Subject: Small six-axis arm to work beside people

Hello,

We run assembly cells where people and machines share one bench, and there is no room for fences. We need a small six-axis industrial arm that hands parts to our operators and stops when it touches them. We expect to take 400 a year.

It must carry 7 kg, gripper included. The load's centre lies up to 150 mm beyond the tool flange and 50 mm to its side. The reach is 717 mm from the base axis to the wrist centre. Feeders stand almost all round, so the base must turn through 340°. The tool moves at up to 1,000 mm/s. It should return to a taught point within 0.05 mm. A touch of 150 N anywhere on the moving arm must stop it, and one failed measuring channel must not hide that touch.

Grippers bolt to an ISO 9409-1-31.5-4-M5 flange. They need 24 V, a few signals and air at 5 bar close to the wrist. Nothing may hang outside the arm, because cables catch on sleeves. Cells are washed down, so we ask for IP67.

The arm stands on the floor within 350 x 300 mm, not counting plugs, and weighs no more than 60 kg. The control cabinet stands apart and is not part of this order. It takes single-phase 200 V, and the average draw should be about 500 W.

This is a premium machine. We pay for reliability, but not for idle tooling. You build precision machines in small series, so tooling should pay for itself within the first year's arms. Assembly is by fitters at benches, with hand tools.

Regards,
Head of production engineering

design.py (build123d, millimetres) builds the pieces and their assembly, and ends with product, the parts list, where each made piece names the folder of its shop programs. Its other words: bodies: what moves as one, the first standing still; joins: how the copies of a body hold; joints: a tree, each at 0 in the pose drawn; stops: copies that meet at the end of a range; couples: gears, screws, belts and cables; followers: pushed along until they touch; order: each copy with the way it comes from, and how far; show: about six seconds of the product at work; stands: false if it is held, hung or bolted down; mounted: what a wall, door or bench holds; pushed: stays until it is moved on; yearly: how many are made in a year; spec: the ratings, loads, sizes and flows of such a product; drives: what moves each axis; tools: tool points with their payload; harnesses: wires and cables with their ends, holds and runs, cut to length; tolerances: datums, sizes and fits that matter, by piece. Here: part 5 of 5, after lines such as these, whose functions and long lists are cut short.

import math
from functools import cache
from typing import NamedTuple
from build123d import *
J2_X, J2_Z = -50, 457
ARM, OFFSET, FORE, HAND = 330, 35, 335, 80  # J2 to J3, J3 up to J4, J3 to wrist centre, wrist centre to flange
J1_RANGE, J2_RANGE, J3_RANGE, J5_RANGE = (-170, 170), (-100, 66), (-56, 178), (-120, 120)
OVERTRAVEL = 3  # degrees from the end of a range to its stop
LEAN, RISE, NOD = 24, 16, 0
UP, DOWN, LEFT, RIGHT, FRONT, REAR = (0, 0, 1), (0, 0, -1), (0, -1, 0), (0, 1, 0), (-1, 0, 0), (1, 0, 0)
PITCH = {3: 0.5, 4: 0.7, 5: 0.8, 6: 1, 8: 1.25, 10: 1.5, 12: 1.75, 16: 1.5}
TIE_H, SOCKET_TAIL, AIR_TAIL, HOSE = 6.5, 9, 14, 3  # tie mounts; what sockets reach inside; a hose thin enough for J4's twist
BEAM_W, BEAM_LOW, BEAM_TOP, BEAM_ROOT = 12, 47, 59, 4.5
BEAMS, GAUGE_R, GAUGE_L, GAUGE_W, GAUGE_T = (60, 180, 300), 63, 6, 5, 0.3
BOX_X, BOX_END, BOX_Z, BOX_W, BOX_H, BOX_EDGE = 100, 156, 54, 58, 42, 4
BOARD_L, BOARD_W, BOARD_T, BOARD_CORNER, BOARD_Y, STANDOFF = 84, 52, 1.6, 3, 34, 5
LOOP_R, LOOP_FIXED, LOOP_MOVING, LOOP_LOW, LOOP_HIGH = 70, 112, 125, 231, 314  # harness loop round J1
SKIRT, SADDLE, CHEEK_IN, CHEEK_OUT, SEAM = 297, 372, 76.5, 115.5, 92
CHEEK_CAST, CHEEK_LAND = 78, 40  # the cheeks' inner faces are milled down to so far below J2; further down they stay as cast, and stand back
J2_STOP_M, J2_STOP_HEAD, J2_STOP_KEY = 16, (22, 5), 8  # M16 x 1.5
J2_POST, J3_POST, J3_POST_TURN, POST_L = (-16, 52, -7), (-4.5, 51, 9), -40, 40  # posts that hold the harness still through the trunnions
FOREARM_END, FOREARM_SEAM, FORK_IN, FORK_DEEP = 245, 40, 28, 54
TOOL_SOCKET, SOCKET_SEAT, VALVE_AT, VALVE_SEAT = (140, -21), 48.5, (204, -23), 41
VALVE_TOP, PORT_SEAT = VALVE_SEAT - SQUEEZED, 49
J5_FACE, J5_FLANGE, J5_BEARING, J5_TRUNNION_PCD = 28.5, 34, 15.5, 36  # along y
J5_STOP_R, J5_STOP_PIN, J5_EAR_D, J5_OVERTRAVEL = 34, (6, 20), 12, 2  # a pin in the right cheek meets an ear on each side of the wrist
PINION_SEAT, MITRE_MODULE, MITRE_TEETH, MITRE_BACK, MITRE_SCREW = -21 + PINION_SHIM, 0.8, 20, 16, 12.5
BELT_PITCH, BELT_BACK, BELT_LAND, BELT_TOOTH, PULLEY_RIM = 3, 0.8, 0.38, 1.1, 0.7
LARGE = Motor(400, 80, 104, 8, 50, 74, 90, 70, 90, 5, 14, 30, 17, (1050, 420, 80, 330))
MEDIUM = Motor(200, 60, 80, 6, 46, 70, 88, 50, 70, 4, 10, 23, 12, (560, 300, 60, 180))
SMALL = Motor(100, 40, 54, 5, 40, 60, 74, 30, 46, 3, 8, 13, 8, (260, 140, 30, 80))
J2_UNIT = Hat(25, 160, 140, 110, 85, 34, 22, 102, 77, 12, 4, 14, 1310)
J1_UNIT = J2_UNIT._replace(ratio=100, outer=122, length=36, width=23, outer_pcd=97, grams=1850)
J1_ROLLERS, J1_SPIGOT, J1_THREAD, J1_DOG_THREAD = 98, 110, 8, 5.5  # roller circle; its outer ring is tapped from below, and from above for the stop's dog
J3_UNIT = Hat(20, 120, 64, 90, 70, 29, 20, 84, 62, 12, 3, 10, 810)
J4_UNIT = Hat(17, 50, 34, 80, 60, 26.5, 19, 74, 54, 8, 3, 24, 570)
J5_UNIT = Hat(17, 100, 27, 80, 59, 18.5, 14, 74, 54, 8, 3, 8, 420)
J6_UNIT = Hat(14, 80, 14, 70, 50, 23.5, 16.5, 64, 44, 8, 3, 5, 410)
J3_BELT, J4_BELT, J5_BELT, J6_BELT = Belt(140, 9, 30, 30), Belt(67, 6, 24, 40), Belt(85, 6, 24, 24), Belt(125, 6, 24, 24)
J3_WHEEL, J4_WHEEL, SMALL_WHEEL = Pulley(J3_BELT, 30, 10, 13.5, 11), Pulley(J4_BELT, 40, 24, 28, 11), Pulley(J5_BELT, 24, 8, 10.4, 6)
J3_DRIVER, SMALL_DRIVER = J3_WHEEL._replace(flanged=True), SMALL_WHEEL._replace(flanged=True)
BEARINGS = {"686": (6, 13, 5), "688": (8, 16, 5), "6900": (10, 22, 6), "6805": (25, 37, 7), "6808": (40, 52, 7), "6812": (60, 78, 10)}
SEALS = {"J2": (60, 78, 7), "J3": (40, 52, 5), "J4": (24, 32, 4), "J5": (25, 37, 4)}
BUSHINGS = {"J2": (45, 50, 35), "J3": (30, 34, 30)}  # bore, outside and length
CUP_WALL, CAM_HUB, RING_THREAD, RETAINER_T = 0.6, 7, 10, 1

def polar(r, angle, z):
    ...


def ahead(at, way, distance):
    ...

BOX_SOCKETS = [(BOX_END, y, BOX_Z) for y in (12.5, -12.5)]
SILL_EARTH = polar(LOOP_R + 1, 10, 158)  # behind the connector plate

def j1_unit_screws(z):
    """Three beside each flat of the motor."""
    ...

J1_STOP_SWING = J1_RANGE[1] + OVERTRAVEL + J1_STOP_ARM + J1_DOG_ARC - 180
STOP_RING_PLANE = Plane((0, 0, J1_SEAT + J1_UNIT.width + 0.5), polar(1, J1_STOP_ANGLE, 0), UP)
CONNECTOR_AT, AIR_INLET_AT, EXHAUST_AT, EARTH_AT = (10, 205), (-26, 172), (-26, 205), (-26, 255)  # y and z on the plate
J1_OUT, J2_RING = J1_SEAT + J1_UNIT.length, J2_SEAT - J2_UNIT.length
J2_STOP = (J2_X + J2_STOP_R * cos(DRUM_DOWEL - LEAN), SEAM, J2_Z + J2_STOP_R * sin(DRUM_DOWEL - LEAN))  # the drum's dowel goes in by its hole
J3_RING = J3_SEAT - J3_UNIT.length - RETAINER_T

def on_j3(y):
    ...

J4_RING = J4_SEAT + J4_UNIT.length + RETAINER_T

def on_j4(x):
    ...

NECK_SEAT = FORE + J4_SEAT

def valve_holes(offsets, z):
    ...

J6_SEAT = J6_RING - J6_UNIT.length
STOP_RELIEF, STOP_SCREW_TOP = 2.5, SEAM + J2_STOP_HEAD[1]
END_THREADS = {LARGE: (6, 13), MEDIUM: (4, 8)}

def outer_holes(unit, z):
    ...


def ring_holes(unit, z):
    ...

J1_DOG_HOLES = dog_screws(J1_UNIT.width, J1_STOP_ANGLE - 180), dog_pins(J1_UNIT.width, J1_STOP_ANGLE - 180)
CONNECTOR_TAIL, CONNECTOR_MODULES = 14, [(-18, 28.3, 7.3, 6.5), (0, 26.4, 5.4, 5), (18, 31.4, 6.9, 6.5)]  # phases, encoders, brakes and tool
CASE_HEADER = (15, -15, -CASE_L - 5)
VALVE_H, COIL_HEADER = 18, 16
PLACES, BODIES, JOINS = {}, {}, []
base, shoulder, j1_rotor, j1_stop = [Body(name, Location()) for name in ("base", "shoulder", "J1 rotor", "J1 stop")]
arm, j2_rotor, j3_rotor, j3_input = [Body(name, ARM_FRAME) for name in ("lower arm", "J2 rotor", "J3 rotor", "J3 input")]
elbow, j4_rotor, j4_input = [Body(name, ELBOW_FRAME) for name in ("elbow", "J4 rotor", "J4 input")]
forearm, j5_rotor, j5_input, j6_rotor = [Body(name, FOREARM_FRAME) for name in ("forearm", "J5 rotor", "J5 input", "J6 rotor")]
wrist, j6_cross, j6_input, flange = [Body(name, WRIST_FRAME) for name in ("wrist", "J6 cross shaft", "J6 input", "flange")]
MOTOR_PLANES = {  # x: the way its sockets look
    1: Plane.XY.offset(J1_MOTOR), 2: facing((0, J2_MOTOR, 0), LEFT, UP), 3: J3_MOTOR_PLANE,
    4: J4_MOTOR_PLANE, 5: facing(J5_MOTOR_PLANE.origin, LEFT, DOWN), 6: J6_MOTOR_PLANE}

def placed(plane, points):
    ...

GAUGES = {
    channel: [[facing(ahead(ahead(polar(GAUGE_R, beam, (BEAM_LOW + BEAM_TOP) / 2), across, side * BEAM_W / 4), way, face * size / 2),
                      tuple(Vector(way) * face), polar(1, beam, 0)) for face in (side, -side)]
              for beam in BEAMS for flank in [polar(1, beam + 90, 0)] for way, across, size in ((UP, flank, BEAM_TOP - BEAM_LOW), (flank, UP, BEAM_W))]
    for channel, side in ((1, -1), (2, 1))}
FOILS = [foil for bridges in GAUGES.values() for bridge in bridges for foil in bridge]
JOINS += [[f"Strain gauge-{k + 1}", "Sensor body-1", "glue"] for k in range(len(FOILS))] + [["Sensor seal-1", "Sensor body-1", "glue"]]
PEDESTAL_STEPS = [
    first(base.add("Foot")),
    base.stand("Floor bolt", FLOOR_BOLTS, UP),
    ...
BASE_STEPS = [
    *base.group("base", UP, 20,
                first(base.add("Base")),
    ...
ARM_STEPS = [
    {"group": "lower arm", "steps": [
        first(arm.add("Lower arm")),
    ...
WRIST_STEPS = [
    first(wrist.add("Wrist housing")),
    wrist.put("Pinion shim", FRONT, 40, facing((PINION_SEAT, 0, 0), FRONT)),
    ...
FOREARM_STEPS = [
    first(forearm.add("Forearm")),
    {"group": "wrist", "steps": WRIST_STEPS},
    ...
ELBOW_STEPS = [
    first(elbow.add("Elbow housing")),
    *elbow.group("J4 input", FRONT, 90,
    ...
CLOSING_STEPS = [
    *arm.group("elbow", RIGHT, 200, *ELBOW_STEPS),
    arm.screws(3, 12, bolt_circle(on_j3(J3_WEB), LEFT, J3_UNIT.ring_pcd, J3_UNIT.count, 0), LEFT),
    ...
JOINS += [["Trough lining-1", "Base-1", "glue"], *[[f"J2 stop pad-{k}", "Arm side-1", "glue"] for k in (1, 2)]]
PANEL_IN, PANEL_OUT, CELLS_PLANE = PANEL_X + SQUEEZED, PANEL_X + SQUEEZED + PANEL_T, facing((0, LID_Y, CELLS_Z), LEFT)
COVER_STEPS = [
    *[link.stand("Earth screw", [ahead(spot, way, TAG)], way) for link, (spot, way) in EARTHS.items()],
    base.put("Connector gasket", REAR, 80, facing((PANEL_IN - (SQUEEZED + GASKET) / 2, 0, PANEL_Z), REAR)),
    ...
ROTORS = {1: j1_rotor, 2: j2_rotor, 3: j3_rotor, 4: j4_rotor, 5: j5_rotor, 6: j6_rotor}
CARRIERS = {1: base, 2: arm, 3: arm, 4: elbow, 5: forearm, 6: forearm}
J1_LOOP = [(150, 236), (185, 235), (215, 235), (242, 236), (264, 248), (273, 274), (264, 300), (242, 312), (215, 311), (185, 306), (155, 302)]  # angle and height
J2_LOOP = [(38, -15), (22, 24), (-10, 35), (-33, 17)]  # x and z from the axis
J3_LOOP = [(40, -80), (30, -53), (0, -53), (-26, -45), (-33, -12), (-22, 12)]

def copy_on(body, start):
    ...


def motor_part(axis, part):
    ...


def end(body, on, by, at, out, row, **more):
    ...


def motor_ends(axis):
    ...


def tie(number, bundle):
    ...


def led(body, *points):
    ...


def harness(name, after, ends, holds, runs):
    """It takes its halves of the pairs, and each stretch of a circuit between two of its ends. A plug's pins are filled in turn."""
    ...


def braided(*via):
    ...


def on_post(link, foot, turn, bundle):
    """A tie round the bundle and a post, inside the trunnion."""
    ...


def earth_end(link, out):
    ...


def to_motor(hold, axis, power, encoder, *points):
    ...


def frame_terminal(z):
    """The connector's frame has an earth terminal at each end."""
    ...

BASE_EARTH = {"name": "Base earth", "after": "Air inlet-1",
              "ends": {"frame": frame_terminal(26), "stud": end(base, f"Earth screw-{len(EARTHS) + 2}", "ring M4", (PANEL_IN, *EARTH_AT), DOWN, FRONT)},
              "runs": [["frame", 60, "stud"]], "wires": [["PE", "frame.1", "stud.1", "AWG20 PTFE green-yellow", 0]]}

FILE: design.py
BASE_HARNESS = harness(
    "Base", "@shoulder",
    {**{name: end(base, "Base connector-1", plug, (PANEL_OUT - CONNECTOR_TAIL, CONNECTOR_AT[0], CONNECTOR_AT[1] + module[0]), FRONT, RIGHT)
        for name, plug, module in zip(("power", "encoders", "control"), ("Micro-Fit 2x9", "DF11 2x12", "Nano-Fit 2x12"), CONNECTOR_MODULES)},
     "earth": frame_terminal(-26), "splice": {"body": base.name, "by": "splice", "at": [48, 20, 182], "along": [-0.6, 0.6, 0.5]},
     "air": end(base, "Air inlet-1", "fitting", (PANEL_OUT - AIR_TAIL, *AIR_INLET_AT), FRONT, RIGHT),
     "cells": end(base, "Battery case-1", "DF11 2x6", *placed(CELLS_PLANE, [CASE_HEADER]), RIGHT, REAR),
     "base earth": end(base, "Earth screw-1", "ring M4", SILL_EARTH, FRONT, UP, after="Earth screw-1"),
     **motor_ends(1), **earth_end(shoulder, DOWN)},
    {"base": {"at": [48, 50, 212], "along": [-0.45, 0.82, 0.35]}, "fan": {"at": [-8, 71, 316], "along": [0.3, 0.3, 0.9]},
     "trough": {**tie(1, 11.5), "after": "Button screw M4x8-1"}, "skirt": {**tie(2, 11.5), "after": "Button screw M4x8-2"}},  # before J1 is closed
    [["power", 63, "base"], ["encoders", 59, "base"], ["control", 61, "base"], ["earth", 42, "splice", 50, "base"], ["splice", 35, "base earth"],
     ["air", 104, "base"], ["cells", 105, "base"], *to_motor("base", 1, 65, 54),
     ["base", 95, *led(base, polar(71, 72, 232)), "trough"],
     braided("trough", 435, *led(base, *(polar(LOOP_R, turn, z) for turn, z in J1_LOOP)), "skirt"),
     ["skirt", 39, "fan"],
     *[["fan", length, far] for far, length in (("arm power", 43), ("hand power", 45), ("arm signals", 55), ("arm tool", 60), ("arm air", 65), ("shoulder earth", 72))]])
J2_LEADS = harness(  # plugged before the lower arm is closed
    "J2 leads", "Arm O-ring-1", motor_ends(2), {}, [["J2 power", 110, "p2"], ["J2 signals", 120, "e2"]])
ARM_HARNESS = harness(
    "Arm", "Button screw M4x8-10",
    {**motor_ends(3), **motor_ends(4), **earth_end(arm, DOWN), **earth_end(elbow, UP)},
    {"cheek": tie(3, 11.5), "elbow": tie(5, 9.5), "waist": tie(7, 11.5), "prong": tie(8, 9.5), "J2 post": tie(9, 11.5), "J3 post": tie(10, 9.5),
     "J2 stem": on_post(arm, J2_POST, 0, 11.5), "J3 stem": on_post(elbow, J3_POST, J3_POST_TURN, 9.5)},
    [*[[near, length, "cheek"] for near, length in (("arm power", 42), ("hand power", 45), ("arm signals", 41), ("arm tool", 50), ("arm air", 57))],
     braided("cheek", 185, *led(shoulder, *((J2_X + x, 104, J2_Z + z) for x, z in J2_LOOP)), "J2 post"),
     braided("J2 post", 49, *led(arm, (2, 88, -7)), "J2 stem", 175, *led(arm, (-2, 46, 0), (6, 42, 22), (16, 43, 55), (28, 52, 95)), "waist"),
     ["waist", 80, *led(arm, (20, 57, 178)), "J2 power"], ["waist", 110, *led(arm, (13, 58, 186)), "J2 signals"],
     *to_motor("waist", 3, 145, 150, (30, 46, 172), (22, 22, 160), (22, 20, 120)), ["waist", 130, *led(arm, (10, 86, 185)), "lower arm earth"],
     ["waist", 95, "prong"],
     braided("prong", 220, *led(arm, *((x, 102, ARM + z) for x, z in J3_LOOP)), "J3 post"),
     braided("J3 post", 46, *led(elbow, (7.5, 88, -1)), "J3 stem", 65, *led(elbow, (6, 45, 3), (5, 37, 20)), "elbow"),
     *to_motor("elbow", 4, 130, 125, (18, 38, 64), (42, 24, 42)),
     *[["elbow", length, far] for far, length in (("wrist power", 38), ("wrist signals", 55), ("wrist air", 55), ("elbow earth", 62))]])
WRIST_HARNESS = harness(
    "Wrist", "J3 seal-1",
    {**motor_ends(5), **motor_ends(6), **earth_end(forearm, FRONT),
     "socket": end(forearm, "Tool socket-1", "DF11 2x5", (*TOOL_SOCKET, SOCKET_SEAT - SOCKET_TAIL), DOWN, RIGHT),
     "coil": end(forearm, "Valve-1", "JST PH 2", (VALVE_AT[0] + COIL_HEADER, VALVE_AT[1], VALVE_TOP - VALVE_H), DOWN, RIGHT),
     "valve": end(forearm, "Valve-1", "fitting", (VALVE_AT[0] - 22, VALVE_AT[1], VALVE_TOP - VALVE_H + 5), FRONT, RIGHT)},
    {"forearm": tie(4, 8), "neck": tie(6, 8)},
    [*[[near, length, "neck"] for near, length in (("wrist power", 27), ("wrist signals", 39), ("wrist air", 44))],
     ["neck", 295, *led(elbow, (12, -44, 54), (40, -38, 44), (56, -18, 37), on_j4(38), on_j4(-20), on_j4(-95)), "forearm"],  # 165 mm of it on J4's axis
     *to_motor("forearm", 5, 150, 150, (186, 2, -16), (165, 5, -32), (125, 15, -36), (102, 27, -37)), *to_motor("forearm", 6, 50, 55),
     ["forearm", 105, *led(forearm, (186, 2, 14), (165, 4, 26), (142, -5, 27)), "socket"], ["forearm", 70, *led(forearm, (190, -10, 8), (205, -23, 11)), "coil"],
     ["forearm", 52, "forearm earth"], ["forearm", 120, *led(forearm, (186, 5, 15), (167, 8, 31), (153, -8, 33), (167, -23, 29)), "valve"]])


def bridge_nets(number):
    return "+2V5", f"S{number}P", f"S{number}N", "GND"


def sensor_leads(channel, bus_length, gauge_lengths):
    """One board's lead to its socket, and one to each beam. A bridge's four wires go to the tabs of its near foil, and three go on round the beam to the far one."""
    side, colours = 3 - 2 * channel, ("red", "black", "white", "green")

    def lead(ref, name, ends, runs, wires):
        return {"name": f"Channel {channel} {name}", "after": "@force sensor",
                "ends": {"board": {"board": f"Sensor board-{channel}", "ref": f"J{ref}", "keyed": "labelled"}, **ends},
                "runs": [{"via": via, "cover": "twisted"} for via in runs], "wires": wires}

    socket = end(base, f"Sensor socket-{channel}", "lead", ahead(BOX_SOCKETS[channel - 1], FRONT, SOCKET_TAIL), FRONT, UP, pitch=2)
    yield lead(1, "bus", {"socket": socket}, [["board", bus_length, [70, 12 * side, 44], [95, 4 * side, BOX_Z], "socket"]],
               [[net, f"board.{k + 1}", f"socket.{k + 1}", f"AWG28 PTFE {colours[k]}", 0.1] for k, net in enumerate(("+12V", "GND", "BUS_A", "BUS_B"))])
    for beam in (1, 2, 3):
        ends, runs, wires = {}, [], []
        for start, k in ((0, 2 * beam - 1), (4, 2 * beam)):
            foils, near, far = GAUGES[channel][k - 1], f"near {k}", f"far {k}"
            for name, foil in zip((near, far), foils):
                ends[name] = end(base, f"Strain gauge-{FOILS.index(foil) + 1}", "lead", foil.offset(GAUGE_T).origin, foil.z_dir, foil.y_dir, pitch=1.6)
            middle = (foils[0].origin + foils[1].origin) / 2
            aside = (middle - Vector(polar(GAUGE_R, BEAMS[beam - 1], (BEAM_LOW + BEAM_TOP) / 2))).normalized()
            beside = led(base, middle + aside * 18 + foils[0].x_dir * -2) if foils[0].z_dir.Z > 0.5 else []
            runs += [["board", gauge_lengths[k - 1], *beside, near], [near, 55, *led(base, middle + aside * 8 + foils[0].x_dir * 8), far]]
            for tab, (net, colour, onward) in enumerate(zip(bridge_nets(k), colours, (1, None, 2, 3)), 1):
                stretches = [(f"board.{start + tab}", f"{near}.{tab}")] + [(f"{near}.{tab}", f"{far}.{onward}")] * bool(onward)
                wires += [[net, a, b, f"AWG30 PTFE {colour}", 0.01] for a, b in stretches]
        yield lead(beam + 1, f"beam {beam}", ends, runs, wires)


# ================================================================ product
GREEN, GREY = "#74c03c paint", "#474a52 paint"


def made(material, finish, *names):
    return {name: {"folder": name.lower().replace(" ", "_"), "material": material, "finish": finish} for name in names}


def bought(name, material, finish, grams, threads=(), **more):
    return {"bought": name, "material": material, "finish": finish, "grams": grams, **({"threads": threads} if threads else {}), **more}


def threads(m, spots, way, length, male=False):
    return [{"male": male, "d": m, "pitch": PITCH[m], "from": list(spot), "to": list(ahead(spot, way, length))} for spot in spots]


def motor_pieces(motor):
    name = f"AC servo motor 200 V {motor.watts} W, {motor.square} square, with 24 V spring brake, absolute encoder and shaft seal"
    end = threads(END_THREADS[motor][0], [(0, 0, motor.reach)], DOWN, END_THREADS[motor][1]) if motor in END_THREADS else ()
    parts = (("stator", "steel", "black paint", ()), ("brake", "steel", "black paint", ()), ("encoder", "PBT", "red plastic", ()), ("rotor", "steel", "steel", end))
    return {f"Motor {motor.watts} W {part}": bought(name, material, finish, grams, tapped_holes)
            for (part, material, finish, tapped_holes), grams in zip(parts, motor.grams)}


def reducer_pieces(axis, unit):
    name = f"strain wave reducer, hat unit {unit.size} with crossed roller bearing and seal, {unit.ratio} to 1, {unit.rated} N m"
    name += f", heavy bearing {unit.outer} across" * (axis == 1)
    outer = {1: threads(4, j1_unit_screws(0), UP, J1_THREAD) + threads(4, J1_DOG_HOLES[0], DOWN, J1_DOG_THREAD), 6: threads(3, outer_holes(unit, 0), UP, 10)}
    return {f"J{axis} flexspline": bought(name, "steel", "steel", round(0.5 * unit.grams), outer.get(axis, ())),
            f"J{axis} ring gear": bought(name, "steel", "steel", round(0.38 * unit.grams), threads(unit.screw, ring_holes(unit, unit.length), DOWN, RING_THREAD)),
            f"J{axis} wave generator": bought(name, "steel", "steel", round(0.12 * unit.grams),
                                              threads(3, [(unit.bore / 2, 0, unit.hub + CAM_HUB / 2)], REAR, 5) if axis > 3 else ())}


def pulley_piece(pulley, grams):
    keyed = len(pulley.screws) < 2
    name = f"timing pulley HTD 3M, {pulley.teeth} teeth, {pulley.belt.width} mm belt, bore {pulley.bore}" + " with keyway" * keyed + ", flanged" * pulley.flanged
    return {pulley.name: bought(name, *(("steel", "steel") if pulley.belt is J3_BELT else ("aluminium 6061", "aluminium")), grams,
                                [thread for way in pulley.screws for thread in threads(3, [ahead((0, 0, 0), way, pulley.bore / 2)], way, 5.5)])}


def hinge(name, on, moves, at, axis, *limits):
    return {"name": name, "type": "hinge", "on": on.name, "moves": moves.name, "at": moves.at(at), "axis": moves.way(axis), **({"range": limits} if limits else {})}


def stops(joint, limits, beyond, *pairs):
    return [{"joint": joint, "at": limit + side * beyond, "between": pair} for limit, side, pair in zip(limits, (-1, 1), pairs * 2)]


def reduced(axis, follower, ratio, against="flexspline"):
    return {"follows": follower.name, "drive": f"J{axis}", "ratio": -ratio, "between": [f"J{axis} wave generator-1", f"J{axis} {against}-1"], "unit": True}


def belted(axis, rotor, shaft):
    return {"follows": rotor.name, "drive": shaft.name, "between": [copy_on(rotor, "Pulley"), copy_on(shaft, "Pulley")], "belt": f"J{axis} belt-1"}


def drive(axis, rated, peak, speed):
    return {"joint": f"J{axis}", "by": [motor_part(axis, "stator"), motor_part(axis, "rotor")], "rated": rated, "peak": peak, "speed": speed, "brake": True}


STANDARDS = {"Screw": "ISO4762", "Button screw": "ISO7380", "Countersunk screw": "ISO10642", "Set screw": "ISO4026"}
J2_LIMITS, J3_LIMITS, J5_LIMITS = [[limit - drawn for limit in limits] for limits, drawn in ((J2_RANGE, LEAN), (J3_RANGE, RISE - LEAN), (J5_RANGE, NOD))]
PULL_DOWEL = bought("hardened dowel pin 6 x 20, ground 0.025 oversize, with M4 puller thread, steel", "steel", "steel", 4)
BATTERY_BOX = "battery box 4 x C, 6 V, with contact cap, 0.1 A resettable fuse and a 12-pin header"
PIECES = {  # the A356 castings are aged to T6 before they are cut, and the 42CrMo4 comes quenched and tempered
    **made("cast iron", GREY, "Foot", "Top plate"),
    **made("alloy steel 42CrMo4", GREY, "Sensor body"),
    **made("aluminium 6061-T6", GREY, "Sensor box"),
    **made("aluminium A356", GREY, "Base", "Battery lid"),
    **made("mild steel S235", GREY, "Connector plate"),
    **made("aluminium A356", GREEN, "Shoulder", "Shoulder cover", "Lower arm", "Arm side", "Left arm cover", "Right arm cover",
           "Elbow housing", "Elbow cap", "Forearm", "Forearm cover", "Wrist housing"),
    **made("aluminium 6061-T6", GREEN, "Shoulder disc"),
    **made("aluminium 7075-T6", "black anodised aluminium", "J6 adapter"),
    **made("steel C45", "blackened steel", "Tool flange"),
    **made("steel C45", "nickel", "J2 trunnion", "J3 trunnion", "J5 trunnion"),
    **made("steel C45", "steel", "J5 cartridge", "J3 shaft", "J4 shaft", "J5 shaft", "Pinion shaft", "Cross shaft", "Bearing spacer", "Pinion spacer"),
    **made("mild steel S235", "steel", "J3 retainer", "J4 retainer"),
    **made("alloy steel 42CrMo4", "blackened steel", "J1 stop ring", "J1 stop dog"),
    **made("alloy steel 42CrMo4", "zinc steel", "J2 stop screw"),
    **made("acetal (POM)", "white plastic", "Cable liner"),
    **made("PA6", "white plastic", "Trough lining"),
    **made("mild steel S235", "zinc steel", "J3 motor plate", "Small motor plate"),
    **made("rubber NBR", "black rubber", "Connector gasket", "Valve gasket"),
    **made("foam", "black rubber", "Sensor seal", "Lid gasket", "Shoulder gasket", "Arm gasket", "Elbow gasket", "Forearm gasket"),
    **made("FR4", "green", "Sensor board"),
    **motor_pieces(LARGE), **motor_pieces(MEDIUM), **motor_pieces(SMALL),
    **reducer_pieces(1, J1_UNIT), **reducer_pieces(2, J2_UNIT), **reducer_pieces(3, J3_UNIT),
    **reducer_pieces(4, J4_UNIT), **reducer_pieces(5, J5_UNIT), **reducer_pieces(6, J6_UNIT),
    **pulley_piece(SMALL_WHEEL, 7), **pulley_piece(SMALL_DRIVER, 8), **pulley_piece(J4_WHEEL, 16), **pulley_piece(J3_WHEEL, 43), **pulley_piece(J3_DRIVER, 46),
    **{f"J{axis} belt": bought(f"timing belt HTD 3M, {belt.width} wide, endless, {BELT_PITCH * belt.teeth} long, {belt.teeth} teeth", "rubber", "black rubber",
                               round(belt.teeth * belt.width / 150), flexible=True)
       for axis, belt in ((3, J3_BELT), (4, J4_BELT), (5, J5_BELT), (6, J6_BELT))},
    "Mitre gear": bought("mitre bevel gear, module 0.8, 20 teeth, bore 5, hardened", "steel", "steel", 8, threads(3, [(2.5, 0, MITRE_SCREW)], REAR, 3.5)),
    **{f"Bearing 686 {ring} ring": {"bought": "BEARING 686"} for ring in ("inner", "outer")},
    **{f"Bearing {number} {ring} ring": bought("ball bearing {}-2RS, {} x {} x {}, with two contact seals".format(number, *BEARINGS[number]), "steel", "steel", grams)
       for number, *weights in (("688", 1.5, 2.5), ("6900", 4, 6), ("6805", 9, 13)) for ring, grams in zip(("inner", "outer"), weights)},  # they keep the grease from the belts
    **{f"Bearing F688 {ring} ring": bought("flanged ball bearing F688-2RS, 8 x 16 x 5, flange 18 x 1.1, with two contact seals", "steel", "steel", grams)
       for ring, grams in (("inner", 1.5), ("outer", 3))},
    **{f"Bearing {number} {ring} ring": bought("thin section ball bearing {} x {} x {}, radial".format(*BEARINGS[number]), "steel", "steel", grams)
       for number, ring, grams in (("6808", "inner", 13), ("6808", "outer", 20), ("6812", "inner", 42), ("6812", "outer", 62))},
    **{f"{axis} seal": bought("rotary shaft seal {} x {} x {}, type A, nbr".format(*sizes), "rubber", "black rubber", sizes[0] // 4) for axis, sizes in SEALS.items()},
    **{name: {"bought": f"{standard} {name.split()[-1]}", "finish": "blackened steel"}
       for name in PLACES for kind, standard in STANDARDS.items() if name.startswith(kind + " M")},
    "Flange screw": {"bought": "ISO7380 M3x8", "finish": "blackened steel"},
    "Earth screw": {"bought": "ISO4762 M4x10", "finish": "zinc steel"},
    "Socket screw": {"bought": "ISO4762 M3x8", "finish": "zinc steel"},
    "Floor bolt": bought("socket head anchor bolt M10, class 12.9", "steel", "blackened steel", 35),  # drawn as far as the floor
    "Grease plug": {"bought": "ISO7380 M6x6", "finish": "zinc steel"},
    "Earth nut": {"bought": "ISO4032 M4", "finish": "zinc steel"},
    "Bonded seal M4": bought("bonded seal M4, 4.5 x 7 x 1, nitrile", "steel", "blackened steel", 0.2),
    "Bonded seal M5": bought("bonded seal M5, 5.7 x 9 x 1, nitrile", "steel", "blackened steel", 0.3),
    "Skirt seal": bought("axial lip seal 160 x 166 x 4, steel-cored, nbr", "rubber", "black rubber", 14),
    "Washer M4": {"bought": "ISO7089 M4"},
    "Pull dowel": PULL_DOWEL,
    "J5 stop pin": PULL_DOWEL,
    "J1 stop pin": bought("hardened dowel pin 5 x 14, ground 0.025 oversize, steel", "steel", "steel", 2),
    "J1 buffer": bought("polyurethane buffer 16 x 20, 60 Shore D, on a steel disc with M5 stud", "polyurethane", "black plastic", 8, threads(5, [(0, 0, 0)], DOWN, 6, True)),
    "J2 stop pad": bought("polyurethane stop pad 14 x 15 x 28, 60 Shore D", "polyurethane", "black plastic", 6.5),
    "Key": bought("parallel key DIN6885 A 3 x 3 x 10, steel C45", "steel", "steel", 0.7),
    "J4 key": bought("parallel key DIN6885 A 2 x 2 x 8, steel C45", "steel", "steel", 0.25),
    "Hub washer": bought("countersunk shaft end washer M4, 16 x 3", "steel", "zinc steel", 4),
    "Pinion shim": bought("bearing shim ring 10.8 x 12.9 x 0.2, from a set in steps of 0.02", "steel", "steel", 0.06),
    **{f"{axis} bushing": bought("cable bushing with flange, {} x {} x {}".format(*sizes), "PA6", "black plastic", sizes[0] // 4) for axis, sizes in BUSHINGS.items()},
    "Air plug": bought("pneumatic blanking plug M5 with captive sealing washer", "brass", "nickel", 2, threads(5, [(0, 0, 0)], DOWN, 4, True)),
    "Arm O-ring": bought("O-ring 212 x 1.5, nbr", "rubber", "black rubber", 1.5),
    **{f"Dowel {size}": {"bought": f"ISO2338 {size}"} for size in ("5x16", "8x20")},
    "O-ring": {"bought": "ORING 87x1.5"},
    "Cam washer": bought("large washer ISO 7093 M6", "steel", "zinc steel", 3),
    "Circlip": bought("external circlip DIN 471 24 x 1.2", "spring steel", "blackened steel", 2, flexible=True),
    "Buffer": bought("stop pin 19 x 12, rubber sleeve on a hardened steel core with M8 stud", "steel", "black rubber", 18, threads(8, [(0, 0, 0)], DOWN, 11, True)),
    "Standoff": bought("male-female hexagon standoff M3 x 5 + 6, brass", "brass", "brass", 1,
                       threads(3, [(0, 0, 0)], DOWN, 6, True) + threads(3, [(0, 0, STANDOFF)], DOWN, 4)),
    "Harness post": bought("male-female hexagon standoff M4 x 40 + 8, steel", "steel", "zinc steel", 13,
                           threads(4, [(0, 0, 0)], DOWN, 8, True) + threads(4, [(0, 0, POST_L)], DOWN, 8)),
    "Strain gauge": bought("foil strain gauge, half bridge 1000 ohm, one grid along and one across, four tabs with leads", "polyimide", "#b8742a plastic", 0.1),
    "Sensor vent": bought("pressure-equalising vent M8 with PTFE membrane, IP67", "stainless steel", "steel", 5, threads(8, [(0, 0, 0)], DOWN, 7, True)),
    "Sensor socket": bought("circular connector M12 A, 4 pins, panel, front mount", "brass", "nickel", 18, threads(16, [(0, 0, 0)], DOWN, SOCKET_TAIL, True)),
    "Tool socket": bought("circular connector M12 A, 12 pins, 26 square flange with seal, with a header behind", "brass", "nickel", 24),
    "Base connector": bought("heavy-duty connector size 10B, bulkhead housing with three modules, 250 V", "aluminium", "grey paint", 170),
    "Air inlet": bought("push-in bulkhead union M10, 4 to 3 mm tube", "brass", "nickel", 16, threads(10, [(0, 0, 0)], DOWN, 6, True)),
    "Exhaust vent": bought("exhaust silencer M10 with non-return flap", "brass", "nickel", 12, threads(10, [(0, 0, 0)], DOWN, 6, True)),
    "Valve": bought("solenoid valve 5/2, 24 V 0.5 W, 3 mm push-in inlet, with a 2-pin header", "aluminium", "aluminium", 35,
                    threads(3, [(-18, 0, 0), (18, 0, 0)], DOWN, 7)),
    "Battery case": bought(BATTERY_BOX, "ABS", "black plastic", 45),
    "Battery cap": bought(BATTERY_BOX, "ABS", "black plastic", 10),
    "Cell": bought("alkaline cell LR14 (C), 1.5 V", "steel", "nickel", 66),
    "Tie mount": bought("screw-down cable tie saddle, M4", "PA6", "white plastic", 0.6)}
PIECES["J2 stop screw"]["threads"] = threads(J2_STOP_M, [(0, 0, SEAM - STOP_RELIEF)], DOWN, SEAM - STOP_RELIEF - CHEEK_IN - 0.5, True)
PIECES["Shoulder"]["threads"] = threads(J2_STOP_M, [J2_STOP], LEFT, SEAM - CHEEK_CAST)

product = {
    "name": "Six-axis collaborative robot arm",
    "yearly": 400,
    "pieces": PIECES,
    "bodies": BODIES,
    "joins": JOINS,
    "joints": [  # the controller ends each range; beyond it J1, J2, J3 and J5 meet their stops
        hinge("J1", base, shoulder, (0, 0, J1_OUT), UP, *J1_RANGE),
        hinge("J2", shoulder, arm, (0, 0, 0), RIGHT, *J2_LIMITS),
        hinge("J3", arm, elbow, (0, 0, 0), RIGHT, *J3_LIMITS),
        hinge("J4", elbow, forearm, (NECK_SEAT, 0, 0), FRONT, -190, 190),
        hinge("J5", forearm, wrist, (0, 0, 0), RIGHT, *J5_LIMITS),
        hinge("J6", wrist, flange, (J6_SEAT, 0, 0), FRONT, -360, 360),
        *[hinge(rotor.name, CARRIERS[axis], rotor, MOTOR_PLANES[axis].origin, way)
          for (axis, rotor), way in zip(ROTORS.items(), (UP, RIGHT, RIGHT, FRONT, RIGHT, RIGHT))],
        hinge(j1_stop.name, shoulder, j1_stop, STOP_RING_PLANE.origin, UP, -J1_STOP_SWING, J1_STOP_SWING),
        hinge(j3_input.name, arm, j3_input, on_j3(J3_RING), RIGHT),
        hinge(j4_input.name, elbow, j4_input, on_j4(J4_RING), FRONT),
        hinge(j5_input.name, forearm, j5_input, (0, -J5_FLANGE, 0), RIGHT),
        hinge(j6_input.name, wrist, j6_input, (PINION_SEAT, 0, 0), FRONT),
        # Its bearings lie in the forearm's trunnion, on J5's axis, so J5 turns J6 by 1 in 80 unless J6's motor follows
        hinge(j6_cross.name, wrist, j6_cross, (0, FORK_IN, 0), RIGHT)],
    "stops": [*stops("J1", J1_RANGE, OVERTRAVEL, ["J1 buffer-2", "Shoulder-1"], ["J1 buffer-1", "Shoulder-1"]),
              *stops(j1_stop.name, (-J1_STOP_SWING, J1_STOP_SWING), 0, ["J1 buffer-1", "Shoulder-1"], ["J1 buffer-2", "Shoulder-1"]),
              *stops("J2", J2_LIMITS, OVERTRAVEL, ["J2 stop pad-1", "J2 stop screw-1"], ["J2 stop pad-2", "J2 stop screw-1"]),
              *stops("J3", J3_LIMITS, OVERTRAVEL, ["Buffer-1", "Lower arm-1"]),
              *stops("J5", J5_LIMITS, J5_OVERTRAVEL, ["Wrist housing-1", "J5 stop pin-1"])],
    "followers": [{"joint": j1_stop.name, "between": ["J1 stop ring-1", "J1 stop dog-1"], "pushed": True}],
    "couples": [
        reduced(1, j1_rotor, -J1_UNIT.ratio - 1, "ring gear"), reduced(2, j2_rotor, J2_UNIT.ratio + 1), reduced(3, j3_input, J3_UNIT.ratio),
        reduced(4, j4_input, J4_UNIT.ratio), reduced(5, j5_input, J5_UNIT.ratio), reduced(6, j6_input, J6_UNIT.ratio),
        {"follows": j6_cross.name, "drive": j6_input.name, "ratio": -1, "between": [copy_on(j6_cross, "Mitre"), copy_on(j6_input, "Mitre")]},
        belted(3, j3_rotor, j3_input), belted(4, j4_rotor, j4_input), belted(5, j5_rotor, j5_input), belted(6, j6_rotor, j6_cross)],
    # rated: the motor's 1.27, 0.64 or 0.32 N m through gearing that passes three quarters of it, or the reducer's limit; peak: the reducer's
    "drives": [drive(1, 95, 204, 300), drive(2, 140, 229, 185), drive(3, 57, 113, 250),
               drive(4, 20, 44, 300), drive(5, 24, 37, 300), {**drive(6, 14, 30, 375), "with": "J5"}],
    "tools": [{"on": "Tool flange-1", "at": flange.at((-HAND, 0, 0)), "payload_kg": 7}],
    "harnesses": [BASE_HARNESS, J2_LEADS, ARM_HARNESS, WRIST_HARNESS, BASE_EARTH,
                  *sensor_leads(1, 135, (65, 95, 55, 60, 110, 135)), *sensor_leads(2, 135, (140, 135, 85, 55, 110, 90))],
    "order": PEDESTAL_STEPS + BASE_STEPS + ARM_STEPS + CLOSING_STEPS + COVER_STEPS,
    "show": [
        {"move": {"J1": 50, "J2": -70, "J3": 35, "J5": -71}, "seconds": 1.6},
        {"move": {"J2": -30, "J3": 25, "J5": -101, "J6": 180}, "seconds": 1},
        {"move": {"J1": -60, "J4": 180, "J5": 60, "J6": -180}, "seconds": 1.6},
        {"move": {"J2": -65, "J3": 30, "J5": 71}, "seconds": 1},
        {"move": {"J1": 0, "J2": 0, "J3": 0, "J4": 0, "J5": 0, "J6": 0}, "seconds": 1.6}],
    "tolerances": {"together": [["Lower arm", "Arm side"]]},
    "stands": False,
    "mounted": ["Foot-1", *(copy for copy in base.copies if copy.startswith("Floor bolt"))],
    "spec": {"grams": 57000, "volts": 200, "watts": 500, "ip": 67, "mates": [["Tool flange-1", "PCD 31.5"]],
             "flows": [{"of": "air", "bar": 5, "in": [PANEL_OUT + 10, *AIR_INLET_AT],
                        "out": forearm.at((VALVE_AT[0] - 18, VALVE_AT[1], VALVE_TOP - VALVE_H + 5)), "bore": 2},
                       *({"of": "air", "bar": 5, "in": forearm.at(port), "out": forearm.at(mouth), "bore": 2}
                         for port, mouth in zip(valve_holes((-6, 6), VALVE_TOP - 3), valve_holes((-6, 6), PORT_SEAT - 5)))],
             "loads": [{"on": "Tool flange-1", "newtons": 220, "way": DOWN, "at": flange.at((-HAND, 0, 0))}]},  # payload, and the 150 N that stops it
}
